**Background**

Machine shops and small foundries load lathes, mills and presses by hand with parts and grippers of up to 20 kg. They need a floor-mounted six-axis industrial robot arm that can serve several machines from one place. An existing control cabinet will drive it. We plan to build 1,200 a year.

**Goals**

- Payload of 20 kg, gripper included. Its centre of mass may lie 80 mm in front of the tool flange and 60 mm off the flange's axis.
- Reach of 1,667 mm from the vertical axis to the wrist centre. The arm holds the full load there continuously.
- Where a wall blocks the turn, the arm passes over its own top and reaches 1,200 mm behind the vertical axis.
- The base turns through at least 300°, the wrist bends at least 120° each way, and the flange makes at least two full turns.
- Speeds of at least 140°/s at base, shoulder and elbow, 300°/s at forearm roll and wrist bend, and 450°/s at the flange.
- Repeatability of ±0.1 mm.
- After a power cut the arm holds its load, and it restarts without a homing run.

**Constraints**

- Mass of the arm: at most 250 kg.
- Floor plate: four M16 anchors at the corners of a 320 mm square.
- Tool interface: ISO 9409-1-50-4-M6.
- The cabinet supplies 200 V three-phase servo power, 90 V DC for holding brakes, and encoder signals, through two size 10 B connectors at the base.
- The tool needs 24 V with signals, and air through a 6 mm tube, both available at the elbow.
- Coolant mist and chips: wrist to IP67, the rest to IP54.
- Cables must not hang where they catch on machines. The cables that wear fastest must be replaceable without stripping the whole arm.

**Design reasoning**

**What the shoulder has to hold**

I start with the arm stretched out level, because the brief wants that held continuously. The reach splits into 150 mm from the vertical axis to the shoulder, 770 mm of lower arm, and a forearm of 740 mm with a 100 mm offset at the elbow: 150 + 770 + √(740² + 100²) = 1,667 mm. The two links are nearly equal, so the arm can also work close to its base.

The flange stands 100 mm from the wrist centre, so the load hangs 770 + 747 + 180 = 1,697 mm from the shoulder: 20 × 9.81 × 1.697 = 333 N m. I estimate the moving links at 35, 26, 13 and 4 kg, with their centres 0.39, 0.8, 1.25 and 1.55 m out, which adds about 560 N m. The shoulder therefore holds about 890 N m. The same sum at the elbow gives about 280 N m.

One way to lighten the arm is to keep the elbow motor at the shoulder and drive the forearm through a parallelogram. That saves 14.5 kg of motor and reducer at the elbow, or 14.5 × 9.81 × 0.77 = 110 N m. But a parallelogram locks when forearm and lower arm come into line, and the forearm has to pass through that line to reach down to work behind the arm. I put the drive at the elbow and pay the 110 N m.

**Six drives**

J1 to J3 get cycloidal reducers, whose built-in main bearings also carry the links. Taking 0.8 for losses:

- J1: 8 N m × 36.75 × 95/25 × 0.8 = 890 N m.
- J2: 8 N m × 161 × 0.8 = 1,030 N m, against the 890 needed.
- J3: 4 N m × 32.54 × 96/24 × 0.8 = about 420 N m, against 280.

The reducers are rated at 980, 1,078 and 490 N m. The amplifiers limit the peaks to 2,450, 2,690 and 1,220 N m. J2 is the tightest on speed: 165°/s is 27.5 rpm, and × 161 the motor runs at 4,430 of its 4,500 rpm.

J4 turns the forearm through three spur stages, 69/21 × 69/17 × 81/17 = 63.5, from a 1 N m motor beside the forearm's line. It gives 58 N m. The load stands at most √(180² + 60²) = 190 mm from the wrist centre, which asks for 37 N m. At the 150 N m peak the last mesh carries 150/0.0608 = 2.5 kN, about 300 MPa at the root of an 18 mm wide, module 1.5 tooth. That calls for case-hardened 16MnCr5, and the springs described next add to it.

Play in that last mesh matters more than strength. The teeth are hobbed and not ground on their flanks, so each mesh keeps 0.07 module of backlash. Here that is 0.105 mm at a radius of 60.75 mm, or 0.31 mm at a tool 180 mm off the axis. So a loose 6 mm scissor wheel sits beside the main one, and twelve springs turn it against the pinion's other flank. Each spring has a rate of 26.5 N/mm and is compressed by 3 mm; at a radius of 48 mm they give 46 N m, and only a larger load against them opens the play again. Four springs would give 15 N m, which the full load's 37 N m overcomes; near 15 N m friction could leave the tool anywhere in the 0.31 mm, outside ±0.1 mm. The twelve raise the peak tooth load to (150 + 46)/0.0608 = 3.2 kN, or about 390 MPa at the root. Case-hardened 16MnCr5 bears about 430 for good, or 300 where the load reverses; the rated 58 N m brings only 210, and the scissor wheel's own 6 mm teeth carry 46/0.0608 = 0.76 kN, or about 280. But J4 turns both ways, and its peaks can come at every hard start and stop. How many of them the teeth must bear in the arm's life has still to be worked out, and the gear tried under them. The two earlier stages still leave about 0.1 mm in all at the tool. J1 and J3 have their spur stage ahead of the reducer, which divides its play by more than 30.

**Getting cables through the joints**

A hose round the outside would wrap round the base over J1's 340°. I make the J1 and J3 reducers hollow, with a steel pipe of 49 mm bore through each, and J4 gets a hollow spindle of 35 mm bore. This moves the J1 and J3 motors off their axes, hence their pinions and centre gears. J2 needs no bore: its motor lies on the axis, and the harness passes the shoulder in a sleeved loop, then runs under a steel cover in the lower arm's channel. A second loop leads into the J3 bore. Behind the elbow, a sheet hood carries the tool socket and the air union.

**The wrist**

The J5 and J6 motors could stand behind the elbow and drive through nested shafts, which would spare the spindle its cables. But each shaft would need its own bevel gears at the wrist, and a turn of J4 would also turn the axes beyond it. I put J5's motor inside the forearm and J6's in the wrist housing. At 1.05 kg and 1.52 m, the J6 motor costs the shoulder only 16 N m, and the two axes stay independent.

J5 needs 37 N m for the load and about 1 for the hand. A size 20 strain-wave unit is rated at 33, which is too little. A spur pair of 30/20 and a 50:1 hypoid pair turn the corner and give the ratio together: 1.27 × 75 × 0.97 × 0.51 = 47 N m. The price is that the hypoid pair loses about half the power. J6 needs only 196 N × 0.06 m = 12 N m, so the size 20 unit serves there: its motor gives 0.65 × 50 × 0.75 = 24 N m.

A separate harness with plugs at both ends crosses J5. Its leads are at most 2 mm thick and its middle line bends at 22.5 mm. It will wear first, and it comes out without touching the main harness.

**Castings and the screws between them**

At 1,200 a year, with cored hollows throughout, the main links are sand castings. That asks for 1.5° of draft, 5 mm fillets and 3 mm of stock on machined faces. The base is cast iron, since its weight loads no motor. Turret, lower arm, elbow casing, forearm and wrist housing are A356-T6, which keeps the total down.

In the lower arm's waist I count only the straight parts of the two side walls, about 50 × 9 mm each and 151 mm apart. J2's peak gives 2,690/0.151 = 17.8 kN in each, or 40 MPa. The forearm tube, 98 mm across with a 7 mm wall, sees at most 29 MPa at J3's peak. Sand-cast A356-T6 yields at about 165 MPa and bears about 60 alternating, where it has no notch. The stresses at fillets and holes, and beside the forearm's motor opening, have still to be worked out.

Twelve M12 screws hold the lower arm, at 40 kN each. With a friction of 0.15 they hold 40 × 0.15 × (9 × 0.070 + 3 × 0.051) = 4.7 kN m. A screw head bears on at most 111 mm², so it presses with 360 MPa or more, too much for cast aluminium. A 6.35 mm ring of S355 spreads the load. The J1 carrier has the least in hand: nine M12 at 66 mm hold 3.6 kN m against 2.45. Each reducer is centred by its pilot. On the carriers and the J1 case, a dowel in a radial slot backs up the friction and fixes the angle.

Gears are turned, hobbed, case-hardened and ground in their bores or on their journals. The lower arm's cover and the hoods are laser-cut, bent sheet; the forearm's two covers are cast. Motors, reducers, bearings, shaft seals and the hypoid pair are bought; motors and reducers need flanges to our drawing.

**Running into the stops**

J2 and J3 meet polyurethane buffers 2° past their limits. These are only 8 mm thick, and it isn't shown that they, their ribs and the lugs hold a full-speed overrun; that sum is due before release. On J1 a 30 mm dog meets a steel tongue one degree past each end. The tongue should survive the drive's own peak, 2,450/0.141 = 17.4 kN. At nominal yield it folds at about 25.4 × 14.7²/4 × 345/26 = 18 kN, with the dog bearing at mid-overlap. As it leans, the contact drops to the dog's lower edge, and bending it further takes about 26 kN. Its surface yields earlier, so it is inspected after any hard contact. A full-speed overrun brings about 565 J, after which the tongue is replaced; two M12 screws hold it. The fold takes 18 × 26 = 470 N m, so this leans the tongue by 565/470 = 1.2 rad, or 69°. At about 75° its tip sinks below the dog and the arm swings on out of its range, and the rotor's spin and the drive's push come on top. So the stop can't be trusted to hold a full-speed overrun. A tongue a third stronger would fold at 24 kN, which leaves 24 − 17.4 = 6.6 kN to slow the arm while the drive pushes at its peak: 565 J would then take 86 mm, and the fold has about 34. It has to be worked out how soon the controller cuts that push, what section the tongue then needs, and whether the dog's seat in the turret bears the harder blow; after that the stop must be tried at full load and speed.

**Building and servicing it**

The base takes the J1 reducer, then the turret, the J2 drive and the lower arm. Elbow, forearm and wrist are built on the bench and added in that order; the J3 and J4 motors follow once the elbow is on, and J5's hub and drive once the forearm is. The scissor gear is wound and pinned on the bench; the pin is drawn through a hole in the casing's back, which is then plugged. The harness is threaded before the covers close. The grease or oil rooms of J1 to J5 each have an inlet and an outlet plug.

**Against the brief**

- Payload and reach: met, 20 kg at 1,667 mm. Continuous hold is met on the estimated link masses, 890 of 1,030 N m at J2.
- Reach behind: met, 770 + 747 − 150 = 1,367 mm.
- Travel: met, 340° at the base, ±140° at the wrist, 900° at the flange.
- Speeds: met, 165, 165, 175, 350, 340 and 520°/s from J1 to J6.
- Mass: about 220 kg by estimate, to be weighed.
- Anchors, tool flange, cabinet connectors, tool supply and air: met, with four 18 mm holes on a 320 mm square, four M6 threads on a 50 mm circle, two size 10 B housings, and 24 V, signals and 6 mm air at the elbow's hood.
- Restart without homing: met. Four cells keep the absolute encoders' counts.
- Holding after a power cut: every motor has a brake; to be tested under full load.
- Cables: the wrist harness is replaceable, as asked. "Must not catch" is missed, because the two sleeved loops stand out beside the lower arm. Each needs a smooth sheet guard that clears its whole sweep, at some cost in width. How far the loops swing out over J2's 250° and J3's 300° has to be worked out first, and the guards are then to be tested in a cell.
- Repeatability and IP67: to be tested. No encoder sits on the output side, so the gearing's play and wind-up go uncorrected. At J4 the twelve springs keep the last mesh closed against the load's 37 N m, and the two earlier stages leave about 0.1 mm.
- IP54: missed as drawn. The base is open below and stands 5 mm off the floor between its pads, its rear plates have no gaskets, the J1 pipe that leads into it is open at the turret, and the J4 spindle's bore is open at the elbow. It needs a closed floor, gaskets and a cable gland in each of the two bores, and is then to be tested.

Two weak spots remain. J2 can bring the forearm into the base within its range, and only the controller can keep it out: a zone round the base must still be closed to it there, and tried before the arm runs at speed. And the J5 hypoid pair turns about half its power into heat. How hot motor and grease get in the closed forearm must be calculated before release, and J5's duty limited if they can't bear it.

The arm is slung on three legs, from three eye bolts that stay on it, because by two it would tip. The model that follows still lacks a J1 stop that surely holds, the loop guards and the seals for IP54; it can't be released without them, nor before the J1 stop has been tried.

design.py (build123d, millimetres) builds the pieces and their assembly, and ends with product, the parts list, where each made piece names the folder of its shop programs. Its other words: bodies: what moves as one, the first standing still; joins: how the copies of a body hold; joints: a tree, each at 0 in the pose drawn; couples: gears, screws, belts and cables; cables: drawn only; order: each copy with the way it comes from, and how far; show: about six seconds of the product at work; stands: false if it is held, hung or bolted down; mounted: what a wall, door or bench holds; carries: the load of its use; yearly: how many are made in a year; spec: the ratings, loads, sizes and flows of such a product; drives: what moves each axis; tools: tool points with their payload. Part 1 of 6:

FILE: design.py
"""Six-axis industrial arm: 20 kg payload, 1667 mm reach."""
from collections import namedtuple
from functools import cache
from math import asin, atan2, cos, degrees, hypot, radians, sin, tan

from build123d import *


def polar(r, angle, centre=(0, 0)):
    return centre[0] + r * cos(radians(angle)), centre[1] + r * sin(radians(angle))


def circle_of(d, count, first=0):
    return [polar(d / 2, first + 360 * k / count) for k in range(count)]


def facing(way, x=0, y=0, z=0):
    """A place whose z axis points the way named."""
    turn = {"+Z": (0, 0, 0), "-Z": (180, 0, 0), "+Y": (-90, 0, 0), "-Y": (90, 0, 0), "+X": (0, 90, 0), "-X": (0, -90, 0)}
    return Pos(x, y, z) * Rot(*turn[way])


# ---------------------------------------------------------------- axes and pose
SHOULDER_X, SHOULDER_Z = -150, 525
ARM_LENGTH = 770
ELBOW_OFFSET = 100
FOREARM_LENGTH = 740
FLANGE_OFFSET = 100
POSE = {"J1": 0, "J2": -35.5, "J3": -55.5, "J4": 97, "J5": 100, "J6": 0}  # each against the link before
# J3 counts here from the lower arm; the controller counts it from the horizontal, and allows -170 to 290.
LIMITS = {"J1": (-170, 170), "J2": (-90, 160), "J3": (-70, 230), "J4": (-200, 200), "J5": (-140, 140), "J6": (-450, 450)}
OVERRUN = 2  # from the limits of J2 and J3 to their buffers


def arm_at(angle):
    return Pos(SHOULDER_X, 0, SHOULDER_Z) * Rot(0, -angle, 0)


BASE = Location()
TURRET = Rot(0, 0, POSE["J1"])
ARM = TURRET * arm_at(POSE["J2"])
ELBOW = ARM * Pos(0, 0, ARM_LENGTH) * Rot(0, POSE["J3"], 0)
FOREARM = ELBOW * Pos(-FOREARM_LENGTH, 0, ELBOW_OFFSET) * Rot(-POSE["J4"], 0, 0)
WRIST = FOREARM * Rot(0, -POSE["J5"], 0)

# ---------------------------------------------------------------- outer shapes
# An outline is a list of circles (u, v, r) with a belt laid round them, r < 0 where it is hollow,
# or a list of corners (u, v, r) of a rounded polygon. Both run anticlockwise.
DRAFT = 1.5
FILLET = 5
STOCK = 3
GATE_FLAT = 3  # milled off where a gate stood
POCKET_R = 6.5  # in the corners of milled pockets

FOOT_HALF, FOOT_THICK, FOOT_CORNER = 182, 24, 14
DRUM_R_FOOT, DRUM_R_TOP, BASE_TOP = 165, 154, 235
FOOT_PAD, FOOT_RELIEF = 90, 5
BOX_REAR, BOX_TOP, FRAME_HALF = 185, 228, 111
BOX_CORNERS = [(40, -152, 22), (BOX_REAR - 5, -120, 22), (BOX_REAR - 5, 120, 22), (40, 152, 22)]
SIDE_PANEL_HALF, SIDE_PANEL_TOP, SIDE_PANEL_RISE = 72, 140, 2.5
FOOT_NOTCH_HALF, FOOT_NOTCH = 138, 4
SIDE_POCKET_X, SIDE_POCKET_Z, SIDE_POCKET_Y = (12, 80), (136, 176), 146
FRONT_FLAT_X, FRONT_FLAT_Z = -152, 195  # a seat for the mastering fixture

TURRET_PARTING = -35
TABLE_Z, TABLE_TOP, TABLE_R = 316, 347, 135
TABLE_BELT = [(0, 0, TABLE_R), (144, -62, 16), (136, TURRET_PARTING, 27), (144, 62, 16), (0, 0, TABLE_R), (-138, 4, 30), (-140, TURRET_PARTING, 30)]
DOME_TOP, DOME_BELT = 356, [(0, 0, 104), (78, TURRET_PARTING, 28), (0, 0, 104), (-78, TURRET_PARTING, 28)]
WALL_R, WALL_Y, WALL_FOOT_Z = 137, (-72, -17), 305
J2_FACE_R, J2_FACE_Y = 124, -75
WALL_FOOT_X, WALL_REAR_X, WALL_STEP_X = -194, -13, -40
J2_BOSS_R, J2_MOTOR_Y = 84, 25
DECK_Z = 380
DECK_X, DECK_END_Y = (-82, 61), 188
SHELF_X, SHELF_Y = (-45, 98), (-70, 32)
STEP_X, STEP_TOP = (-50, 24), 416
LUG_HALF, LUG_TOP = 11, 418  # the lower arm's rear buffer lands on it
LUG_SIDE = [(-60, 335, 1), (-60, LUG_TOP + 1, 1), (-112, LUG_TOP - 1, 14), (-128, 335, 1)]
PAD_HALF, PAD_Y, PAD_Z = 37, -145, (320, 341)
GUSSET_X, GUSSET_SIDE = (-130, -111), [(-30, 335), (52, 335), (52, 346), (-10, 446), (-30, 446)]
BAND_RISE, BAND_Y, BAND_ANGLES = 3, (-65, -29), (110, 200)  # on the front of the wall's rim
DOG_BOSS_HALF, DOG_BOSS_TOP = 24, 394
GREASE_BOSS, GREASE_BOSS_TOP = (4, -52), 432

ARM_PARTING = -145
ARM_FACE_Y, ARM_BACK_Y = -174, -82
J2_HEAD_R, J2_HEAD_Y, J2_HEAD_END = 119, (-185, -118), 140
J3_HEAD_R, J3_HEAD_Y = 102, (-171, -138)
J2_RIM_R, J2_RIM_Y, J3_RIM_R, J3_RIM_Y = 90, -112, 78, -132
ARM_HALF, ARM_BEVEL, ARM_BACK_BEVEL = 81, 25, 14
ARM_SIDE = [(ARM_HALF + 600, 310, -600), (ARM_HALF + 80, 590, -80), (J3_HEAD_R - 110, 705, 110)]
J3_BOSS_R, J3_BOSS_Y, J2_CENTRE_R = 75, -174, 38
CHANNEL_HALF, CHANNEL_Z, RAMP_END = 37, (156, 645), 96
DATUM_PADS = [(-63, ARM_FACE_Y, 157, 18), (63, ARM_FACE_Y, 157, 18), (0, J3_HEAD_Y[0], ARM_LENGTH + 83, 10)]  # x, y, z, diameter

CASING_PARTING = -22
CASE_X, BACK_STOCK = (-180, -42), 7
CASE_SIDE_Y = 162
CASE_CORNERS = [(-72, 10, 8), (CASING_PARTING, 8, 40), (104, 11, 20), (CASE_SIDE_Y, 58, 20), (CASE_SIDE_Y, 152, 14), (42, 195, 30), (CASING_PARTING - 4, 197, 10), (-72, 144, 12)]
MOTOR_WALL_X, MOTOR_WALL = -64, [(10, 72, 3), (CASE_SIDE_Y + 2, 76, 8), (CASE_SIDE_Y + 2, 191, 8), (10, 195, 3)]  # the J4 motor's flange stands above the sloping roof
HUMP_X, HUMP_R = -104, 40  # over the J4 pinion
SEAT_R, SEAT_Y, SEAT_BACK = 104, (-107, -58), -42
J3_MOTOR_Y, J3_HUB_R = -28, 54
WEB_Y, WEB_REAR, WEB_TOP = (-72, -54), 86, 110

TUBE_R, TUBE_END = 49, 548
CHEEK_R, CHEEK_Y, FORK_ROOT = 51, 45, 122
SIDE_JOINT_Y, GEAR_JOINT_Y, SWELL_Y, SWELL_EDGE = -51, 72, 88, 17
SWELL_START = 205
# x, side towards the cable cover and its corner radius, side towards the gears and its corner radius, half height
SWELL_ROWS = [(SWELL_START, SIDE_JOINT_Y - 4, 3, SWELL_Y, SWELL_EDGE, CHEEK_R), (251, -55, 3, 86, 22, 51), (299, -55, 3, 66, 32, 51),
              (320, -50, 32, 58, 40, 50), (368, -46, 44, 46, 44, 46)]
GEAR_COVER_END = 276
SIDE_COVER_Y, SIDE_COVER_TIP, SIDE_COVER_END, SIDE_COVER_HALF = -79, 38, 298, 49.5
SIDE_COVER_SLOPE = [(258, SIDE_COVER_Y), (286, -70)]

HOUSING_X, HOUSING_HALF_Y, HOUSING_HALF_Z = (-40, 106), 43, 45
HOUSING_BEVEL = 27

# ---------------------------------------------------------------- bought drives
Motor = namedtuple("Motor", "square pilot circle screw flange body cap_d cap shaft_d shaft seat key")
MOTOR_130 = Motor(130, 110, 145, 8, 14, 158, 84, 42, 22, 46.5, 28.5, 6)
MOTOR_90 = Motor(90, 80, 100, 6, 10, 135, 80, 36, 14, 33.5, 21.5, 5)
MOTOR_90_SHORT = Motor(90, 80, 100, 6, 10, 78, 80, 32, 10, 32, 13, 3)
MOTOR_60 = Motor(60, 50, 70, 4, 7, 78, 48, 22, 9, 23, 20, 0)  # a flat in place of a key
MOTOR_60_LONG = Motor(60, 50, 70, 4, 7, 92, 48, 22, 9, 18.5, 14.5, 3)
WRIST_MOTORS = (MOTOR_60_LONG, MOTOR_60)  # J5's has flying leads that leave a duct; J6's has two sockets on its end cap, within its outline
LEAD_OUTLET, LEAD_DUCT, LEAD_SPREAD, FLYING_LEAD = 14, (24, 4), 8, 5
MOTOR_PILOT, SHAFT_FLAT = 3, 1
KEY_HEIGHT = {3: 1.2, 4: 1.5, 5: 2, 6: 2.5}  # DIN 6885: what a key stands above its shaft

# Cycloidal reducers: z runs from the carrier's output face towards the motor.
Reducer = namedtuple("Reducer", "carrier_d length bore flange_d flange spigot_d spigot nose cranks input_d")
J1_REDUCER = Reducer(160, 74, 70.1, 250, (7, 85), 199, 91, 7, 114, 70)
J2_REDUCER = Reducer(166, 71, 24.1, 244, (19, 41), 186, 71, 7, 96, 24)
J3_REDUCER = Reducer(140, 58, 70.1, 204, (6, 29), 164, 58, 6, 104, 70)
CARRIER_PILOT = 4
GREASE_PORT, GREASE_PORT_D = (0, 49), 5  # where the grease leaves a hollow reducer, beyond its discs
J1_DRIVE = Pos(0, 0, BASE_TOP - CARRIER_PILOT)
J2_DRIVE_Y, J3_DRIVE_Y = J2_RIM_Y - CARRIER_PILOT, J3_RIM_Y - CARRIER_PILOT
J2_CASE, J2_CARRIER = facing("+Y", SHOULDER_X, J2_DRIVE_Y, SHOULDER_Z), facing("+Y", 0, J2_DRIVE_Y, 0)
J3_CASE, J3_CARRIER = facing("+Y", 0, J3_DRIVE_Y, 0), facing("+Y", 0, J3_DRIVE_Y, ARM_LENGTH) * Rot(0, 0, 90)
REDUCTION = {"J1": 36.75, "J2": 161, "J3": 32.54, "J5": 50, "J6": 50}

BALL_6814, BALL_7909, BALL_6001, ROLLER_7013 = (70, 90, 10), (45, 68, 12), (12, 28, 8), (70, 100, 13)
ROLLER_5013, THRUST_81102, NEEDLE_2116, NEEDLE_1512 = (50, 80, 13), (15, 28, 9), (21, 29, 16), (15, 21, 12)
THRUST_WASHER = 2.75
PIPE_SEAL, SPINDLE_SEAL, TAIL_SEAL, HUB_SEAL = (55, 72, 8), (85, 100, 6), (42, 55, 7), (55, 63, 5)
SEAL_CONE = 3.5  # DIN 3760: a shaft enters its seal by a cone so long, and so much smaller at its end

# ---------------------------------------------------------------- gears
Gear = namedtuple("Gear", "module teeth width")
J1_PINION, J1_WHEEL = Gear(2, 25, 16), Gear(2, 95, 13)
J3_PINION, J3_WHEEL = Gear(1.5, 24, 15), Gear(1.5, 96, 12)
J4_PINION, J4_FIRST_WHEEL = Gear(1, 21, 14), Gear(1, 69, 10)
J4_FIRST_SHAFT, J4_SECOND_WHEEL = Gear(1.25, 17, 16), Gear(1.25, 69, 13)
J4_SECOND_SHAFT, J4_WHEEL = Gear(1.5, 17, 26), Gear(1.5, 81, 18)
J5_PINION, J5_WHEEL = Gear(1, 20, 15), Gear(1, 30, 9)
BACKLASH, QUENCH_GROWTH = 0.07, 0.001  # a mesh keeps this part of its module as backlash when both gears have grown by this part of their size
# Twelve springs turn a loose scissor wheel against the J4 wheel with 46 N m, so that the two grip both flanks of their pinion.
# Each lies half in a pocket of either wheel, and the pockets are staggered by the wind. On the bench the wheels are wound into line and locked by a long pin;
# the forearm goes in at J4 = 0, where the pin runs out through a hole in the casing's back. It is drawn there, and the hole plugged.
LOCK_PIN, LOCK_R, LOCK_ANGLE = 5, 51, 45
J4_SCISSOR, SCISSOR_HUB, SCISSOR_FLOAT, SCISSOR_WIND = J4_WHEEL._replace(width=6), 78, 0.1, 0.5
SCISSOR_SPRING = {"wire": 1.2, "outer": 6.3, "active_coils": 6, "free_length": 16, "fitted_length": 13}
SPRING_COUNT, SPRING_R, SPRING_POCKET = 12, 48, (11, 3.3, 2.1)  # width, depth, corner radius
PRESS, SLIP = 0.1, 0.02  # on the shaft of a press fit, and off that of a slip fit
BEARING_FIT, END_FLOAT = 0.01, 0.3  # a journal is so much over size (m5) or under (g6); room behind a floating bearing
SHIM = 0.5  # the mean of those from which one is chosen at assembly
TIGHT_SEAT = 0.025  # N7: the seats of J4's bearings and of J5's front needle bearing are so much under size, and still grip when 25 K warm
CUP_SEAT = 0.03  # R7: the seat of a drawn needle cup in aluminium is so much under size
NIP = 0.05  # a crossed-roller bearing's height is measured in its seat, and its shim chosen to hold the loose retainer so far off the casting


def centres(a, b):
    return a.module * (a.teeth + b.teeth) / 2


def thinning(gear):
    """What the hob takes off each tooth."""
    return round(gear.module * (BACKLASH / 2 + QUENCH_GROWTH * gear.teeth * tan(radians(20))), 3)


def tip_d(gear):
    return gear.module * (gear.teeth + 2)


# ---------------------------------------------------------------- J1
BASE_WALL, BASE_DECK, BASE_HOLE = 16, 34, 60
BASE_CEILING = BASE_TOP - BASE_DECK
BASE_WINDOW = ((-86, 86), (34, 196))
ANCHOR_PITCH, ANCHOR_HOLE, ANCHOR_SEAT = 320, 18, 22
PIPE_D, PIPE_BORE, PIPE_FLANGE_D, PIPE_FLANGE = 55, 49, 82, 6
J1_PIPE_LENGTH, J3_PIPE_LENGTH, PIPE_O_RING = 155, 116, 77
SUN_BORE, SUN_FLANGE_D, SUN_PILOT, SUN_CIRCLE, SUN_NECK = 58, 102, 75, 90, 16
J1_WHEEL_Z, J1_PINION_Z, J1_ROOM_Z = 327, 325, (322, 343)
J1_MOTOR_ANGLE = 95
J1_MOTOR = Pos(*polar(centres(J1_PINION, J1_WHEEL), J1_MOTOR_ANGLE), DECK_Z)
STOP_R, STOP_THICK, STOP_TOP, STOP_SCREWS = 141, 25.4, 313, 40
STOP_FOOT_Z, STOP_PLAY = (BASE_TOP - 10, BASE_TOP + 10), 0.1
STOP_PAD = [(STOP_R, y, 22) for y in (-50, 50)]
J1_OUTLET = (-4.5, 153, 215)  # in the base, under the reducer; its way runs clear of the nearest carrier screw, and the grease port enters its side

# ---------------------------------------------------------------- J2 and the lower arm
J2_MOTOR = facing("+Y", SHOULDER_X, J2_MOTOR_Y, SHOULDER_Z) * Rot(0, 0, 90)
J2_SPIGOT_DEPTH, J2_LAND = 33, 12
J2_SEAT_Y, J2_SEAT_R, J2_FLOOR = -183, 82, 20
J2_NECK, J2_INLET = (60, 8), (SHOULDER_X, 3, SHOULDER_Z + 86)  # the grease's way
J2_GROUPS = [polar(r, 270 + 120 * k + a) for k in range(3) for r, a in ((70, -16), (70, 0), (70, 16), (51, 0))]
ARM_BORE, ARM_WALL = 72, 9
ARM_ROOM_Z, CORE_HOLES_Z, CORE_HOLE_D = (112, 640), (280, 400, 520), 44
COVER_HALF, COVER_Z, COVER_TIP, COVER_KICK = 45, (240, 541), 62, 28
COVER_SCREWS_X, COVER_SCREWS_Z = 36, (255, 526)
SHEET, THICK_SHEET, BAR, BEND_R = 1.9, 4.76, 6.35, 3
# A steel ring fills the shoulder's seat. It takes 445 MPa from the screw heads, of the 760 that S355 bears there, and gives the casting 125
J2_RING_Y, J2_RING_PLAY = J2_SEAT_Y + BAR, 0.5

# ---------------------------------------------------------------- J3 and J4
J3_MOTOR_ANGLE, J3_PAD_D = 222, 128
J3_MOTOR_XZ = polar(centres(J3_PINION, J3_WHEEL), J3_MOTOR_ANGLE)
J3_MOTOR = facing("+Y", J3_MOTOR_XZ[0], J3_MOTOR_Y, J3_MOTOR_XZ[1]) * Rot(0, 0, 180 - J3_MOTOR_ANGLE)
J3_WHEEL_Y, J3_PINION_Y, J3_ROOM_Y = -68, -70, (-74, -52)
J3_PLUG_Y, J3_INLET = SEAT_BACK - 1, polar(73, 40)
SPINDLE_YZ = (0, ELBOW_OFFSET)
J4_ANGLES = (-20, 34, 111)  # from each shaft to the next, towards the motor
SECOND_YZ = polar(centres(J4_SECOND_SHAFT, J4_WHEEL), J4_ANGLES[0], SPINDLE_YZ)
FIRST_YZ = polar(centres(J4_FIRST_SHAFT, J4_SECOND_WHEEL), J4_ANGLES[1], SECOND_YZ)
J4_MOTOR_YZ = polar(centres(J4_PINION, J4_FIRST_WHEEL), J4_ANGLES[2], FIRST_YZ)
J4_MOTOR = facing("+X", CASE_X[1], *J4_MOTOR_YZ)
CASE_FLOOR_X, CASE_STEP_X, PINION_ROOM_X = -58, -124, -84
CORED_FLOOR_X = CASE_FLOOR_X - 2  # the oil room's floor stands proud of the rear bearings, and keeps the J4 motor's screw holes blind
LID_X, LID_BOSS_X = -190, -166
# The forearm hangs in a preloaded crossed-roller bearing, clamped in the lid. The tail's shim sets an angular-contact bearing 0.05 against it,
# of which a casing 30 K warm takes back 0.035. All four rings are press fits.
J4_BEARING_X, TAIL_BEARING_X = LID_BOSS_X - ROLLER_7013[2], -64
J4_SHOULDERS, J4_RETAINER_D, J4_RETAINER_THICK, J4_RETAINER_CIRCLE = (78, 91), 124, 6, 114  # the shoulders of the inner and the outer ring
J4_PINION_X, J4_FIRST_WHEEL_X, J4_SECOND_WHEEL_X, J4_WHEEL_X = -75, -73, -96, -157
J4_NOSE = J4_WHEEL_X - LID_BOSS_X  # of the J4 wheel, which clamps the bearing's inner ring
SHAFT_X = (LID_BOSS_X - BALL_6001[2], CASE_FLOOR_X + BALL_6001[2])
SHAFT_D, SHAFT_SEAT, SHAFT_KEY, SPACER = 17, 14, 5, 2
KEY_LENGTH = {"J4 first shaft": 10, "J4 second shaft": 28}
FRONT_JOURNAL, REAR_JOURNAL = BALL_6001[0] - BEARING_FIT, BALL_6001[0] + BEARING_FIT  # the front bearings slide off with the lid
SPINDLE_BORE, SPINDLE_SPIGOT, SPINDLE_PILOT, SPINDLE_CIRCLE = 35, 41, 48, 60
SPINDLE_JOURNALS = ROLLER_7013[0] + BEARING_FIT, BALL_7909[0] + BEARING_FIT

# ---------------------------------------------------------------- J5 and J6
TUBE_WALL, ROOT_WALL = 7, 24
J5_PINION_Y, J5_SKEW = 67, 6.5  # the drive lies askew, which gives the hypoid pair its offset of 23
J5_UNIT = Pos(SWELL_START, 0, 0) * Rot(0, J5_SKEW, 0) * Pos(-SWELL_START, 0, 0)
J5_MOTOR_Y = J5_PINION_Y - centres(J5_PINION, J5_WHEEL)
BRACKET_X, BRACKET_HEAD_X, THRUST_WALL_X = (47, 144), 133, (103, 115)
BRACKET_LEDGE_Y, BRACKET_TOP_Y, BARREL_Y = 63, 71, (50.5, 83)
BRACKET_HALF, BRACKET_SNOUT, BRACKET_ROW = 29, 17, 23.5
LEDGE_TIP, LEDGE_KNEE_X = 21, 114  # one ledge tapers along the cheek's wall
KEEPER_YZ, KEEPER_WASHER = (68, -17.2), (3.2, 9, 0.8)  # the washer laps the front needle bearing's ring
J5_WHEEL_X, J5_WHEEL_HUB, J5_WHEEL_BORE, THRUST_COLLAR = THRUST_WALL_X[1] + THRUST_81102[2], 10, 12, 26
# The motor plate is the rear wall of the gear room: a rubber strip seals three edges in the forearm's well, the cover's gasket the fourth.
DAM_X, DAM_Y, DAM_HALF, DAM_PLAY = (BRACKET_X[1], 152), (10, GEAR_JOINT_Y), 32, 0.1
DAM_GROOVE_X, DAM_GROOVE, DAM_STRIP = (147, 150.5), 2.4, (3, 2.5)  # the strip's width and thickness
J5_MOTOR = facing("+X", DAM_X[1], J5_MOTOR_Y, 0) * Rot(0, 0, 90)
J5_BEARING_Y, J5_SHOULDER_D, HUB_Y, HUB_CIRCLE, HUB_BORE, HUB_FLAT = 46, 74, 39.5, 37, 22, 51
HYPOID_D, RING_GEAR_D, RING_GEAR_Y, RING_ROOM_D = 13, 75, (73.6, 82), 78
HOUSING_ROOM = ((-36, 32), (-34, 34))
ADAPTER_X = -58
J6_MOTOR = facing("+X", HOUSING_X[0]) * Rot(0, 0, 90)
J6_DRIVE = facing("-X", ADAPTER_X)
NOSE_D, NOSE_LENGTH, FLANGE_D, FLANGE_THICK = 84, 34, 63, 11
FLANGE = facing("-X", FLANGE_THICK - FLANGE_OFFSET)
BUSH_D, BUSH_BORE, BUSH_Y, J5_KEY = 38, 32, 2 - HOUSING_HALF_Y, (4, 8)
ROOM_X, ROOM_HALF, OPENING_HALF, OPENING_Y = (127, 269), 38, 33, -30
RETAINER_D, RETAINER_THICK, RETAINER_CIRCLE = 99, 5.5, 89
SHIELD_END, SIDE_ROOM_Y, SIDE_ROOM_R, GEAR_ROOM_Y, GEAR_ROOM_END = 120, -74, 28.5, 84, DAM_X[0] + 2
BAY_LUG_Y, BAY_SCREWS, BAY_CLIP = (3, 16), (221, 27), (266, 16.5)  # lugs in the motor room, for the coupling bracket and the clip
COUPLING_X, COUPLING_Y, COUPLING_Z = 210, {"J5": -18, "J6": -38}, 12
COUPLINGS, COUPLING_HALF = {"power": (16, 12), "coder": (16, 16)}, 12  # their windows differ, as their poles do
J6_SOCKETS = {kind: facing("+X", 4, v, MOTOR_60.body + MOTOR_60.cap + size[1] / 2) * Rot(0, 0, 90) for (kind, size), v in zip(COUPLINGS.items(), (10, -10))}
TOOL_RECESS, TOOL_CIRCLE, FLANGE_PILOT = (31.5, 6), 50, 20  # ISO 9409-1-50-4-M6

# ---------------------------------------------------------------- plates and hoods
REAR_PLATE = ((-104, 104), (14, 221))
REAR_WINDOW = ((-84, 84), (36, 149))
PANEL = ((-103, 103), (15, 167))
INLET_AT, INLET_FLANGE, INLET_HOLES, INLET_CUTOUT = [(-36, 123), (-36, 59)], (93, 43), (83, 32), (66, 35)  # size 10 B housings
BATTERY_AT, BATTERY_SIDE, BATTERY_DEPTH, CELL = (51, 81), 60, 54, (26.2, 50)  # IEC R14 cells
AIR_AT, AIR_THREAD = (51, 138), 14
BOARD_AT, BOARD_SIZE, BOARD_HOLES, STANDOFF = (0, 174), (110, 36), (100, 26), (4.2, 10)
PLATE_AT = Location(Plane.YZ.offset(BOX_REAR))
PANEL_AT = PLATE_AT * Pos(0, 0, THICK_SHEET)
PANEL_FACE = PANEL_AT * Pos(0, 0, THICK_SHEET)
BATTERY = PANEL_FACE * Pos(*BATTERY_AT)
BOARD = PANEL_AT * Pos(*BOARD_AT, -STANDOFF[1]) * Rot(0, 180, 0)

HOOD_X, HOOD_Y, HOOD_Z = (-10, 98, 138), (-34, 41), (392, 526)
HOOD_SLOPE, HOOD_FOOT, HOOD_WINDOW = 60, 19, ((62, 118), 450)
TRAY_CORNERS = [(33, -103, 4), (137, -103, 4), (137, -80, 4), (119, -80, 8), (119, -34, 8), (161, -34, 4), (161, 43, 4), (33, 43, 4)]  # notched over the third eye
TRAY_TOP = DECK_Z + BAR
STRAP_AT, STRAP_WIDTH, STRAP_ROOM, STRAP_FOOT, STRAP_SCREWS = (90, -90), 20, (46, 29), 18, 36
CAP_X, CAP_Y, CAP_Z = (CASE_X[1], 26, WEB_REAR + SHEET), (-72, 34), (90, 111.5, 178)  # the elbow's hood
CAP_TAB, CAP_TAB_SCREWS_Z = ((-16, 28), 17), 190
CAP_SLOPE = Location(Plane((CAP_X[1], 0, CAP_Z[2]), (1, 0, -1), (1, 0, 1)))
TOOL_SOCKET_AT, TOOL_AIR_AT, SOCKET_D, SOCKET_HOLES = (60, -8), (21, -8), 24, 27
CLAMP_BAR, CLAMP_SCREWS = (84, 14), (35, 46)  # a tie bar clamps the tab of a cable sleeve; the tab is left off

# ---------------------------------------------------------------- seals and cable grips
CORD, GLAND = 1.5, (2, 1.15)  # O-rings in milled face glands, squeezed 23 %
GROOVE = 1.6  # depth of the face grooves for O-rings of 2 mm cord
GASKET, GASKET_GAP = 1, 0.8
GEAR_COVER_Y, SIDE_COVER_FACE_Y = GEAR_JOINT_Y + GASKET_GAP, SIDE_JOINT_Y - GASKET_GAP
# A bridge across the side cover's channel backs the gasket where the shield meets the forearm; the wrist harness runs under it.
BRIDGE_X, BRIDGE_Y, BRIDGE_SCREWS_Z = (SHIELD_END - 10, FORK_ROOT + 10), -57.5, (-18, 18)
SHIELD_ROW, SHIELD_SCREWS_X, SHIELD_SCREW_ANGLES = 33, (8, 50, 92), (147, 213)
# A V-ring of size V-40A, fitted 6 to 8 wide, is stretched over the cable bush. Its greased lip runs on the shield's face, and slides across it as the cheek bends.
V_RING = (36, 46, 7)
BUSH_FLANGE = BUSH_Y - SIDE_JOINT_Y - SHEET - V_RING[2]
BONDED_SEAL = {6: (6.7, 11, 1), 8: (8.7, 14, 1), 10: (10.7, 16, 1.5), 12: (12.7, 18, 1.5)}
HARD_WASHER = {10: (10.5, 18, 1.6), 12: (13, 20, 2)}  # ISO 7092
GROMMET, GROMMET_WINDOW, GROMMET_THICK = (STRAP_ROOM[0], STRAP_ROOM[1] + 1), (28, 20), 10
WRIST_GROMMET_Y, WRIST_SLEEVE, WRIST_BEND_R = (-47, -41), 7, 22.5
CHANNEL_Y = (ARM_FACE_Y + ARM_PARTING) / 2
CLIP_WIDTH, CLIP_WALL, CLIP_FOOT, CLIP_REACH, POST_STUD = 15, 2, 1.6, 8.5, 10
LUG_THICK, LUG_LENGTH, LUG_BARREL = 0.8, 15, 4.6

# ---------------------------------------------------------------- stops of J2 and J3
# Two ribs on the back of the lower arm carry a buffer at each end; these meet lugs on the turret and on the elbow casing.
BUFFER_D, BUFFER_HEIGHT, BUFFER_STUD, RIB_HALF = 25, 8, 12, 13
J2_BUFFER_Y, J2_FRONT_BUFFER, FRONT_LUG_LENGTH, FRONT_LUG_Y = -92, (30, 154), 32, -101
J3_BUFFER_Y, J3_BUFFER_R, J3_BUFFER_ANGLES, J3_RIB_Y = -100, 130, (23, -18), -88
J2_BUFFERS = [arm_at(LIMITS["J2"][0] - OVERRUN).inverse() * facing("-Z", 0, J2_BUFFER_Y, LUG_TOP + BUFFER_HEIGHT), facing("-X", J2_FRONT_BUFFER[0], J2_BUFFER_Y, J2_FRONT_BUFFER[1])]
J3_BUFFERS = [Pos(0, J3_BUFFER_Y, ARM_LENGTH) * Rot(0, angle, 0) * facing(way, z=-J3_BUFFER_R) * Pos(0, 0, -BUFFER_HEIGHT) for angle, way in zip(J3_BUFFER_ANGLES, ("-X", "+X"))]
FRONT_LUG = arm_at(LIMITS["J2"][1] + OVERRUN) * J2_BUFFERS[1] * Pos(0, 0, BUFFER_HEIGHT)
J3_LUG_ANGLES = [limit + past - 90 - angle for limit, past, angle in zip(LIMITS["J3"], (-OVERRUN, OVERRUN), J3_BUFFER_ANGLES)]

# ================================================================ screws and holes
PITCH = {3: 0.5, 4: 0.7, 5: 0.8, 6: 1, 8: 1.25, 10: 1.5, 12: 1.75}
CLEARANCE = {3: 3.4, 4: 4.5, 5: 5.5, 6: 6.6, 8: 9, 10: 11, 12: 13.5}
TAP_DRILL = {3: 2.5, 4: 3.3, 5: 4.2, 6: 5, 8: 6.8, 10: 8.5, 12: 10.2}
CAP_HEAD = {3: (5.5, 2.5), 4: (7, 3), 5: (8.5, 4), 6: (10, 5), 8: (13, 6), 10: (16, 8), 12: (18, 10)}  # ISO 4762: head, key
LEAD_IN = 0.5
DOWEL_FLOAT = 0.5  # a dowel may stand so far each way from the middle of its slot
EDGE_BREAK, BRUSHED_EDGE = 0.4, 0.3  # on cut edges that a hand meets; those that the chamfer mill or the tumbler breaks are drawn sharp

# A set of screws: grip is the way from the head to the tapped face; places stand in the product, with z out of the head.
Screws = namedtuple("Screws", "body d length grip places low_head", defaults=(0,))
# A set of O-rings in milled glands; places stand in the product, with z out of the face.
Rings = namedtuple("Rings", "body bore places")
# A cable clip on a post; its place stands on the tapped face, with x towards the loop.
Clip = namedtuple("Clip", "body d post place")
# A machined hole, in its piece: z points out of its mouth.
Drilled = namedtuple("Drilled", "kind place d depth")


def screws(body, d, length, grip, face, spots):
    return Screws(body, d, length, grip, [face * Pos(u, v) for u, v in spots])


def square_of(size, centre=(0, 0)):
    return [(centre[0] + u, centre[1] + v) for u in (-size[0] / 2, size[0] / 2) for v in (-size[1] / 2, size[1] / 2)]


def motor_screws(body, place, motor, length):
    return screws(body, motor.screw, length, motor.flange, place * Pos(0, 0, motor.flange), circle_of(motor.circle, 4, 45))


def plugs(body, d, length, *seats):
    """Screws that shut a grease or oil hole on a bonded seal."""
    return Screws(body, d, length, BONDED_SEAL[d][2], [seat * Pos(0, 0, BONDED_SEAL[d][2]) for seat in seats])


def meshed(wheel_at, wheel, pinion_at, pinion):
    """The pinion's place, turned so that its teeth lie in the wheel's gaps."""
    seen = wheel_at.inverse() * pinion_at
    line = degrees(atan2(seen.position.Y, seen.position.X))
    return pinion_at * Rot(0, 0, line + 180 + (180 + line * wheel.teeth) / pinion.teeth - seen.orientation.Z)


def rotor_at(motor_at, pinion_at):
    """A rotor, turned so that its key lies in its pinion's keyway."""
    return pinion_at * Pos(0, 0, (pinion_at.inverse() * motor_at).position.Z)


FLIP = Rot(180, 0, 0)
J1_WHEEL_AT = Pos(0, 0, J1_WHEEL_Z)
J1_PINION_AT = meshed(J1_WHEEL_AT, J1_WHEEL, TURRET * J1_MOTOR * Pos(0, 0, J1_PINION_Z - DECK_Z), J1_PINION)
J3_WHEEL_AT = ELBOW * facing("+Y", 0, J3_WHEEL_Y, 0)
J3_PINION_AT = meshed(J3_WHEEL_AT, J3_WHEEL, ELBOW * J3_MOTOR * Pos(0, 0, J3_PINION_Y - J3_MOTOR_Y), J3_PINION)
J4_AXIS = ELBOW * facing("+X", 0, *SPINDLE_YZ)
SPINDLE_X = TUBE_END - FOREARM_LENGTH
SPINDLE_AT = FOREARM * facing("+X", TUBE_END)
J4_WHEEL_AT = SPINDLE_AT * Pos(0, 0, J4_WHEEL_X - SPINDLE_X)
SECOND_AT = meshed(J4_WHEEL_AT, J4_WHEEL, ELBOW * facing("+X", 0, *SECOND_YZ), J4_SECOND_SHAFT)
FIRST_AT = meshed(SECOND_AT, J4_SECOND_WHEEL, ELBOW * facing("+X", 0, *FIRST_YZ), J4_FIRST_SHAFT)
J4_PINION_AT = meshed(FIRST_AT, J4_FIRST_WHEEL, ELBOW * facing("+X", J4_PINION_X, *J4_MOTOR_YZ), J4_PINION)
BRACKET = FOREARM * J5_UNIT
HYPOID_AT = BRACKET * facing("+X", 0, J5_PINION_Y, 0)
J5_WHEEL_AT = HYPOID_AT * Pos(0, 0, J5_WHEEL_X + J5_WHEEL_HUB)
J5_PINION_AT = meshed(J5_WHEEL_AT, J5_WHEEL, BRACKET * facing("+X", BRACKET_HEAD_X, J5_MOTOR_Y, 0), J5_PINION)
SCISSOR_AT = J4_WHEEL_AT * Pos(0, 0, J4_WHEEL.width)
J4_HUB_END = J4_WHEEL.width + J4_SCISSOR.width + SCISSOR_FLOAT
KEEPER_AT = J4_WHEEL_AT * Pos(0, 0, J4_HUB_END)
SPRING_SPOTS = list(PolarLocations(SPRING_R, SPRING_COUNT))
J5_AXIS, HUB_AXIS = FOREARM * facing("+Y"), WRIST * facing("+Y")
DOG_AT, DOG_D, DOG_LENGTH, DOG_SPIGOT = TURRET * facing("-Z", -STOP_R, 0, TABLE_Z), 30, 24, 50
PINION_RECESS, PINION_WASHER = 8, 3
COVER_KNEE = Pos(0, 0, SHEET + BEND_R) * Rot(COVER_KICK, 0, 0) * Pos(0, 0, -SHEET - BEND_R)
COVER_AT = ARM * facing("-Y", 0, ARM_FACE_Y, 0)
SHOULDER_RING_AT = ARM * facing("-Y", y=J2_RING_Y)
BARS_AT = [COVER_AT * Pos(0, z) * Rot(0, 0, a) * COVER_KNEE * Pos(0, CLAMP_SCREWS[1], -BAR) for z, a in zip(COVER_Z, (180, 0))]
SHIELD_AT, BUSH_AT = FOREARM * facing("+Y", 0, SIDE_JOINT_Y, 0), WRIST * facing("-Y", y=BUSH_Y)
HUB_END = J5_BEARING_Y + ROLLER_5013[2]
J4_RETAINER_AT, RETAINER_AT = J4_AXIS * Pos(0, 0, LID_BOSS_X + NIP), J5_AXIS * Pos(0, 0, J5_BEARING_Y - NIP) * FLIP
RETAINER_SEAT = facing("-Y", y=J5_BEARING_Y)
BAY_AT = FOREARM * facing("-Y", y=BAY_LUG_Y[0])
COUPLINGS_AT = {kind: {axis: FOREARM * facing("+X", COUPLING_X, y, z) for axis, y in COUPLING_Y.items()} for kind, z in zip(COUPLINGS, (COUPLING_Z, -COUPLING_Z))}
GEAR_GASKET_AT = FOREARM * facing("+Y", y=(GEAR_JOINT_Y + GEAR_COVER_Y - GASKET) / 2)
SIDE_GASKET_AT = FOREARM * facing("+Y", y=(SIDE_JOINT_Y + SIDE_COVER_FACE_Y - GASKET) / 2)
O_RINGS = {
    "J2 carrier O-ring": Rings("lower arm", 70, [ARM * J2_CARRIER]),
    "J1 carrier O-ring": Rings("base", 150, [J1_DRIVE]),
    "J3 port O-ring": Rings("lower arm", 10, [ARM * J3_CARRIER * Pos(*GREASE_PORT)]),
    "J5 motor O-ring": Rings("forearm", 54, [BRACKET * J5_MOTOR]),
    "Spindle inner O-ring": Rings("forearm", 46, [SPINDLE_AT]),
    "Spindle outer O-ring": Rings("forearm", 76, [SPINDLE_AT]),
    "Hub O-ring": Rings("wrist", 46, [HUB_AXIS * Pos(0, 0, HUB_Y)]),
    "Adapter O-ring": Rings("wrist", 54, [WRIST * J6_MOTOR, WRIST * J6_DRIVE]),
}
CLIPS = {
    "Base": Clip("base", 35, 70, facing("-Z", 85, 32, BASE_CEILING) * Rot(0, 0, 90)),
    "J1": Clip("turret", 18, 35, TURRET * Pos(76, 19, TRAY_TOP) * Rot(0, 0, 135)),
    "J2": Clip("turret", 18, 30, TURRET * Pos(-57, 13, DECK_Z + 8) * Rot(0, 0, 70)),
    "J3": Clip("elbow", 27, 20, ELBOW * facing("+X", -35.5, -16, 22)),
    "Elbow": Clip("elbow", 16, 45, ELBOW * facing("+Y", 62, WEB_Y[1], 102) * Rot(0, 0, 110)),
    "Forearm": Clip("forearm", 16, 20, BAY_AT * Pos(*BAY_CLIP) * Rot(0, 0, -90)),
}
WRIST_CLIP_SEAT = facing("+Y", 205, -65, 4) * Rot(0, 0, 90)  # on a boss in the side cover
WRIST_CLIP = Clip("forearm", WRIST_SLEEVE, 0, FOREARM * WRIST_CLIP_SEAT)
LUGS_AT = [facing("-Z", 85, -45, BASE_CEILING), ARM * facing("-Y", 26, ARM_PARTING, 330) * Rot(0, 0, -90)]

TABLE_SCREW_Z, TABLE_SCREW_R, TABLE_SCREW_ANGLES = 341, 116.5, (5, 20, 35, 49, 150, 245, 255, 285, 305, 350)
TUCKED_SCREW_ANGLES = (60, 130, 140)  # sunk in the deck on both sides of the J1 motor
# Each reducer is centred by its pilot. One dowel of 10 x 24, pressed into it, clocks it and backs up the friction joint: it stands in a radial slot of the link,
# which is milled in one set-up with the pilot's seat and fits it on the flanks only. Each place looks out of the link's face, with x away from the axis
MAIN_DOWEL = (10, 24)
MAIN_DOWELS = {"J1 carrier": J1_DRIVE * Pos(66, 0), "J1 case": TURRET * Rot(0, 0, 200) * facing("-Z", TABLE_SCREW_R, 0, TABLE_Z),
               "J2 carrier": ARM * J2_CARRIER * Rot(0, 0, 300) * Pos(70, 0), "J3 carrier": ARM * J3_CARRIER * Rot(0, 0, 270) * Pos(56, 0)}
LID_SPOTS = [(-61, 57), (-61, 143), (-17, 185), (38, 185), (94, 165), (151, 143), (151, 66), (100, 24), (38, 20), (-17, 20)]
LID_DOWELS = [facing("-X", CASE_X[0], y, z) for y, z in ((-50, 28), (124, 44))]
ADAPTER_DOWELS = [facing("-X", HOUSING_X[0], 0, z) for z in (-39.5, 39.5)]
BRACKET_DOWELS = [facing("+Y", x, BRACKET_LEDGE_Y, -BRACKET_ROW) for x in (54, 102)]
DAM_DOWELS = [facing("+X", DAM_X[0], J5_MOTOR_Y, z) for z in (-19, 19)]
HUB_SPOTS = circle_of(HUB_CIRCLE, 10)
HUB_DOWELS = HUB_SPOTS[::5]
CROWN_Z, EYE_SHANK = SHOULDER_Z + WALL_R - 3, 17
# The robot is slung on three legs and folded over backwards to J2 = -40 and J3 = 215. Rear legs of 1130 and a front
# leg of 830 hang it level and clear the arm; they carry 0.8, 0.8 and 0.4 kN, and the centre of mass lies 40 or more inside them. Two eyes alone don't hold it upright.
EYE_X, EYE_Y = 143, 57
EYES_AT = [Pos(EYE_X, EYE_Y, TABLE_SCREW_Z), Pos(SHOULDER_X, -45, CROWN_Z), Pos(EYE_X, -EYE_Y, TABLE_SCREW_Z)]
SPARE_STOPS = [Pos(*polar(STOP_R, a), BASE_TOP) for a in (42, 75, 105, 193, 201, 255, 285, 318)]  # for stops and switches that narrow J1's range
TABLE_HOLES = [Pos(147, y, TABLE_TOP + 1) for y in (-30, 0, 30)]  # for the user's cable brackets
NOSE_SCREW_Z, J1_GRIP = NOSE_LENGTH - 6, 65 + HARD_WASHER[12][2]
M10_WASHER = HARD_WASHER[10][2]

# Screws are class 12.9 and go in with thread locker, which also seals the holes that are tapped through; it is not listed
# A356 comes from the foundry in the T6 temper. M12 is tightened to 90 N m and M10, on hard washers, to 73 N m (40 kN each): the shoulder then holds 4700 N m by friction.
SCREWS = {
    "J1 carrier screw": screws("base", 12, 90, J1_GRIP, J1_DRIVE * Pos(0, 0, J1_GRIP), [polar(66, 60 + 120 * k + a) for k in range(3) for a in (-19, 0, 19)]),
    "Stop screw": screws("base", 12, 45, STOP_FOOT_Z[1] - STOP_FOOT_Z[0], Pos(STOP_R, 0, STOP_FOOT_Z[1]), [(0, -STOP_SCREWS), (0, STOP_SCREWS)]),
    "Rear plate screw": screws("base", 8, 16, THICK_SHEET, PANEL_AT, [(-92, 209), (92, 209)]),
    "Panel foot screw": screws("base", 8, 20, 2 * THICK_SHEET, PANEL_FACE, [(-93, 26), (93, 26)]),
    "Panel screw": screws("base", 4, 10, THICK_SHEET, PANEL_FACE, [(-72, 158), (72, 158)]),
    "Inlet screw": screws("base", 4, 10, 5, PANEL_FACE * Pos(0, 0, 5), [spot for at in INLET_AT for spot in square_of(INLET_HOLES, at)]),
    "Battery case screw": screws("base", 3, 8, 3, PANEL_FACE * Pos(0, 0, 3), square_of((44, 74), BATTERY_AT)),
    "Battery cap screw": screws("base", 4, 12, 4, BATTERY * Pos(0, 0, 7), [(0, 0)]),

    "Board screw": screws("base", 3, 8, 1.6, BOARD * Pos(0, 0, 1.6), square_of(BOARD_HOLES)),
    "J1 wheel screw": screws("J1 sun", 5, 16, J1_WHEEL.width - 5.5, J1_WHEEL_AT * Pos(0, 0, J1_WHEEL.width - 5.5), circle_of(SUN_CIRCLE, 6)),
    "Turret screw": screws("turret", 10, 45, TABLE_SCREW_Z + M10_WASHER - TABLE_Z, TURRET * Pos(0, 0, TABLE_SCREW_Z + M10_WASHER), [polar(TABLE_SCREW_R, a) for a in TABLE_SCREW_ANGLES + TUCKED_SCREW_ANGLES]),
    "Dog screw": screws("turret", 8, 90, DOG_LENGTH + DOG_SPIGOT, DOG_AT * Pos(0, 0, DOG_LENGTH), [(0, 0)]),
    "J1 motor screw": motor_screws("turret", TURRET * J1_MOTOR, MOTOR_130, 30),
    "J1 pinion screw": screws("J1 rotor", 6, 16, PINION_WASHER + 0.5, J1_PINION_AT * facing("-Z", z=PINION_RECESS - PINION_WASHER), [(0, 0)]),
    "J2 case screw": screws("turret", 10, 40, 22, TURRET * J2_CASE * facing("-Z", z=J2_REDUCER.flange[0]), circle_of(226, 12, 15)),
    "J2 motor screw": motor_screws("turret", TURRET * J2_MOTOR, MOTOR_130, 30),
    "J2 draw screw": screws("J2 rotor", 6, 25, 12, TURRET * J2_MOTOR * facing("-Z", z=-MOTOR_130.shaft - 12), [(0, 0)]),
    "Tray screw": screws("turret", 6, 16, BAR, TURRET * Pos(0, 0, TRAY_TOP), [(50, -52), (50, 14)]),
    "Strap screw": screws("turret", 6, 8, SHEET, TURRET * Pos(*STRAP_AT, TRAY_TOP + SHEET), [(-STRAP_SCREWS, 0), (STRAP_SCREWS, 0)]),
    "Turret hood screw": screws("turret", 6, 8, SHEET, TURRET * Pos(HOOD_X[2] + 13, sum(HOOD_Y) / 2, TRAY_TOP + SHEET), [(0, -22), (0, 22)]),
    "J1 grease plug": plugs("turret", 10, 12, TURRET * Pos(*GREASE_BOSS, GREASE_BOSS_TOP)),
    "J1 outlet plug": plugs("base", 12, 16, facing("+Y", *J1_OUTLET)),
    "J2 inlet plug": plugs("turret", 10, 12, TURRET * Pos(*J2_INLET)),
    "Shoulder screw": screws("lower arm", 12, 80, J2_DRIVE_Y - J2_SEAT_Y, ARM * facing("-Y", y=J2_SEAT_Y), J2_GROUPS),
    "J2 grease plug": plugs("lower arm", 10, 12, ARM * facing("-Y", y=J2_RING_Y) * Pos(*polar(66, 210))),
    "Elbow screw": screws("lower arm", 10, 55, J3_DRIVE_Y - J3_BOSS_Y + M10_WASHER, ARM * facing("-Y", 0, J3_BOSS_Y - M10_WASHER, ARM_LENGTH), circle_of(118, 8, 22.5)),
    "J3 outlet plug": plugs("lower arm", 8, 10, ARM * J3_CARRIER * facing("-Z", *GREASE_PORT, J3_BOSS_Y - J3_DRIVE_Y)),
    "Arm cover screw": screws("lower arm", 8, 16, SHEET, COVER_AT * Pos(0, 0, SHEET), [(x, z) for x in (-COVER_SCREWS_X, COVER_SCREWS_X) for z in COVER_SCREWS_Z]),
    "Tie bar screw": Screws("lower arm", 5, 8, SHEET, [at * Pos(x, 0, BAR + SHEET) for at in BARS_AT for x in (-CLAMP_SCREWS[0], CLAMP_SCREWS[0])]),
    "J3 wheel screw": screws("J3 sun", 5, 12, J3_WHEEL.width - 5.5, J3_WHEEL_AT * Pos(0, 0, J3_WHEEL.width - 5.5), circle_of(SUN_CIRCLE, 6)),
    "J3 case screw": screws("elbow", 8, 30, 14, ELBOW * J3_CASE * facing("-Z", z=J3_REDUCER.flange[1] - 14), circle_of(186, 12, 7)),
    "J3 motor screw": motor_screws("elbow", ELBOW * J3_MOTOR, MOTOR_90, 20),
    "J3 pinion screw": screws("J3 rotor", 6, 16, PINION_WASHER + 0.5, J3_PINION_AT * facing("-Z", z=PINION_RECESS - PINION_WASHER), [(0, 0)]),
    "J4 motor screw": motor_screws("elbow", ELBOW * J4_MOTOR, MOTOR_90_SHORT, 20),
    "J4 pinion screw": screws("J4 rotor", 4, 12, 3, J4_PINION_AT * facing("-Z", z=-2), [(0, 0)]),
    "Lid screw": Screws("elbow", 6, 16, 4, [ELBOW * facing("-X", CASE_X[0] - 4, y, z) for y, z in LID_SPOTS]),
    "J4 retainer screw": screws("elbow", 5, 25, LID_BOSS_X + NIP - LID_X - 5.5, J4_AXIS * facing("-Z", z=LID_X + 5.5), circle_of(J4_RETAINER_CIRCLE, 6)),
    "Oil plug": plugs("elbow", 10, 12, *[ELBOW * facing("+Y", x, CASE_SIDE_Y - 1.5, FIRST_YZ[1]) for x in (-160, -90)]),
    "Lock pin plug": plugs("elbow", 8, 10, ELBOW * facing("+X", CASE_X[1], *polar(LOCK_R, LOCK_ANGLE, SPINDLE_YZ))),
    "J3 grease plug": plugs("elbow", 8, 10, ELBOW * facing("+Y", J3_INLET[0], J3_PLUG_Y, J3_INLET[1])),
    "Elbow hood screw": Screws("elbow", 5, 12, SHEET, [ELBOW * facing("+X", x + SHEET, y, z) for x, y, z in
                                                       ((CASE_X[1], -6, CAP_TAB_SCREWS_Z), (CASE_X[1], 18, CAP_TAB_SCREWS_Z), (WEB_REAR, -62, 100))]),
    "Socket screw": screws("elbow", 3, 10, 3 + SHEET, ELBOW * CAP_SLOPE * Pos(0, 0, 3), square_of((SOCKET_HOLES, SOCKET_HOLES), TOOL_SOCKET_AT)),
    "Spindle screw": screws("forearm", 6, 75, J4_WHEEL_X + J4_HUB_END + SHEET - SPINDLE_X, KEEPER_AT * Pos(0, 0, SHEET), circle_of(SPINDLE_CIRCLE, 10)),
    "Bracket screw": Screws("forearm", 5, 16, BRACKET_TOP_Y - BRACKET_LEDGE_Y,
                            [BRACKET * facing("+Y", x, BRACKET_TOP_Y, side * BRACKET_ROW) for x, side in ((66, -1), (90, -1), (LEDGE_KNEE_X, -1), (LEDGE_KNEE_X, 1))]),
    "Needle keeper screw": screws("forearm", 3, 8, KEEPER_WASHER[2], BRACKET * facing("-X", BRACKET_X[0] - KEEPER_WASHER[2], *KEEPER_YZ), [(0, 0)]),
    "J5 motor screw": motor_screws("forearm", BRACKET * J5_MOTOR, MOTOR_60_LONG, 25)._replace(grip=MOTOR_60_LONG.flange + DAM_X[1] - DAM_X[0]),
    "J5 pinion screw": screws("J5 rotor", 3, 8, 2, J5_PINION_AT * facing("-Z", z=-1.5), [(0, 0)]),
    "J5 wheel screw": screws("J5 shaft", 5, 12, 2.5, J5_WHEEL_AT * Pos(0, 0, J5_WHEEL.width - PINION_RECESS + 2), [(0, 0)]),
    "J5 grease plug": plugs("forearm", 6, 8, FOREARM * Pos(140, J5_MOTOR_Y, 49), FOREARM * Pos(0, 65, 48.5)),
    "Bay screw": screws("forearm", 4, 10, SHEET, BAY_AT * Pos(BAY_SCREWS[0], 0, SHEET), [(0, -BAY_SCREWS[1]), (0, BAY_SCREWS[1])]),
    "Gear cover screw": screws("forearm", 4, 12, 4, FOREARM * facing("+Y", y=GEAR_JOINT_Y + 4),
                               [polar(45, 140), polar(45, 220), *[(x, z) for x in (18, 83, 148, 213) for z in (-45, 45)]]),
    "Side cover screw": screws("forearm", 5, 20, 10, FOREARM * facing("-Y", y=SIDE_JOINT_Y - 10), [(x, z) for x in (131, 213, 283) for z in (-41, 41)]),
    "Shield screw": screws("forearm", 3, 8, SHEET + GASKET_GAP, SHIELD_AT * Pos(0, 0, SHEET),
                           [*[(SHIELD_END - 5, z) for z in BRIDGE_SCREWS_Z], *[(x, z) for x in SHIELD_SCREWS_X for z in (-SHIELD_ROW, SHIELD_ROW)],
                            *[polar(SHIELD_ROW, a) for a in SHIELD_SCREW_ANGLES]]),
    "Retainer screw": screws("forearm", 4, 10, 2.5 + NIP, RETAINER_AT * Pos(0, 0, 2.5), circle_of(RETAINER_CIRCLE, 10, 26))._replace(low_head=2.8),
    "Hub screw": screws("wrist", 5, 45, 37.5, HUB_AXIS * Pos(0, 0, HUB_Y + 37.5), [spot for spot in HUB_SPOTS if spot not in HUB_DOWELS]),
    "J6 motor screw": motor_screws("wrist", WRIST * J6_MOTOR, MOTOR_60, 16),
    "Generator screw": screws("J6 rotor", 3, 8, 2, WRIST * J6_MOTOR * facing("-Z", z=-MOTOR_60.shaft - 2), [(0, 0)]),
    "Adapter screw": screws("wrist", 5, 20, 11, WRIST * facing("-X", HOUSING_X[0] - 11), square_of((77, 68))),
    "Nose screw": screws("wrist", 4, 35, NOSE_SCREW_Z, WRIST * J6_DRIVE * Pos(0, 0, NOSE_SCREW_Z), circle_of(75, 8, 22.5)),
    "Flange screw": screws("flange", 4, 12, 6, WRIST * FLANGE * Pos(0, 0, 6), circle_of(TOOL_CIRCLE, 8, 22.5)),
    **{f"{name} clip screw": Screws(clip.body, 6, 10, CLIP_FOOT, [clip.place * Pos(0, 0, clip.post + CLIP_FOOT)]) for name, clip in CLIPS.items()},
    "Wrist clip screw": Screws("forearm", 6, 8, CLIP_FOOT, [WRIST_CLIP.place * Pos(0, 0, CLIP_FOOT)]),
    "Base earth screw": Screws("base", 4, 8, LUG_THICK, [LUGS_AT[0] * Pos(0, 0, LUG_THICK)]),
    "Arm earth screw": Screws("lower arm", 4, 8, LUG_THICK, [LUGS_AT[1] * Pos(0, 0, LUG_THICK)]),
}


def seen_from(own, name, down=0):
    return [own.inverse() * place * Pos(0, 0, -down) for place in SCREWS[name].places]


def tapped(name, own, through=0):
    """Tapped holes for a set of screws: blind, or through a wall."""
    s = SCREWS[name]
    depth = through or s.length - s.grip + 2 * PITCH[s.d]
    return [Drilled("tap through" if through else "tap", place, s.d, depth) for place in seen_from(own, name, s.grip)]


def cleared(name, own, start=0, depth=0):
    """Clearance holes, which begin at start under the heads."""
    s = SCREWS[name]
    return [Drilled("through", place, CLEARANCE[s.d], depth or s.grip - start) for place in seen_from(own, name, start)]


def sunk(name, own, d, depth, under=0):
    """Counterbores or spot faces for the heads, or for washers under them."""
    return [Drilled("flat", place, d, depth) for place in seen_from(own, name, under - depth)]


def stepped(mouth, *steps):
    """Bores in line, each (kind, d, depth) from the floor of the one before. A seat has a lead-in and is bored to H7; over 100 and on the router,
    where no boring head runs, it is circled with a light last cut, gauged, and brought to size by the cutter's offset"""
    holes = []
    for kind, d, depth in steps:
        holes.append(Drilled(kind, mouth, d, depth))
        mouth = mouth * Pos(0, 0, -depth)
    return holes


def glands(name, own):
    return [Drilled("gland", own.inverse() * place, O_RINGS[name].bore, GLAND[1]) for place in O_RINGS[name].places]


def post_hole(name, own):
    return Drilled("tap", own.inverse() * CLIPS[name].place, 6, POST_STUD + 2 * PITCH[6])


def grease_ways(name, floor):
    """Upright holes in the turret: the plug's thread, and the way on down to the grease room."""
    return [*tapped(name, TURRET), *[Drilled("through", at, TAP_DRILL[10], at.position.Z - floor) for at in seen_from(TURRET, name, SCREWS[name].grip)]]


def dowel_hole(name, own):
    """In the reducer."""
    return [Drilled("ream to floor", own.inverse() * MAIN_DOWELS[name] * FLIP, MAIN_DOWEL[0], MAIN_DOWEL[1] / 2)]


def reducer_slot(name, own):
    """In the link."""
    return Drilled("slot", own.inverse() * MAIN_DOWELS[name], MAIN_DOWEL[0] + SLIP, MAIN_DOWEL[1] / 2 + LEAD_IN)


def second_slot(first, second):
    """In place of the second of two dowel holes: a slot that points at the first."""
    mouth = Plane(second.place.position, first.place.position - second.place.position, Plane(second.place).z_dir)
    return Drilled("slot through" if second.kind.endswith("through") else "slot", Location(mouth), second.d + SLIP, second.depth)


def lock_hole(gear):
    return Drilled("ream through", Pos(*polar(LOCK_R, LOCK_ANGLE + 90), gear.width), LOCK_PIN, gear.width)


def motor_seat(name, own, place, motor, depth=MOTOR_PILOT + 1):
    return [Drilled("seat", place, motor.pilot, depth), *tapped(name, own)]


SUN_SEATS = (("seat", BALL_6814[1], BALL_6814[2] + END_FLOAT), ("flat", 82, 1 - END_FLOAT), ("seat", PIPE_SEAL[1], PIPE_SEAL[2]))
SHAFT_SEATS = (("seat", BALL_6001[1], BALL_6001[2] + END_FLOAT), ("flat", 22, 1))
# The arm cover's tap holes run on through the back wall, to hold the casting down and to drain it
ARM_TOOLING = [Drilled("through", place, TAP_DRILL[8], ARM_BACK_Y - ARM_FACE_Y) for place in seen_from(ARM, "Arm cover screw", SHEET)]
FRONT_HOLE = Drilled("tap", facing("-X", FRONT_FLAT_X, 0, (FRONT_FLAT_Z + BASE_TOP) / 2), 8, 16)
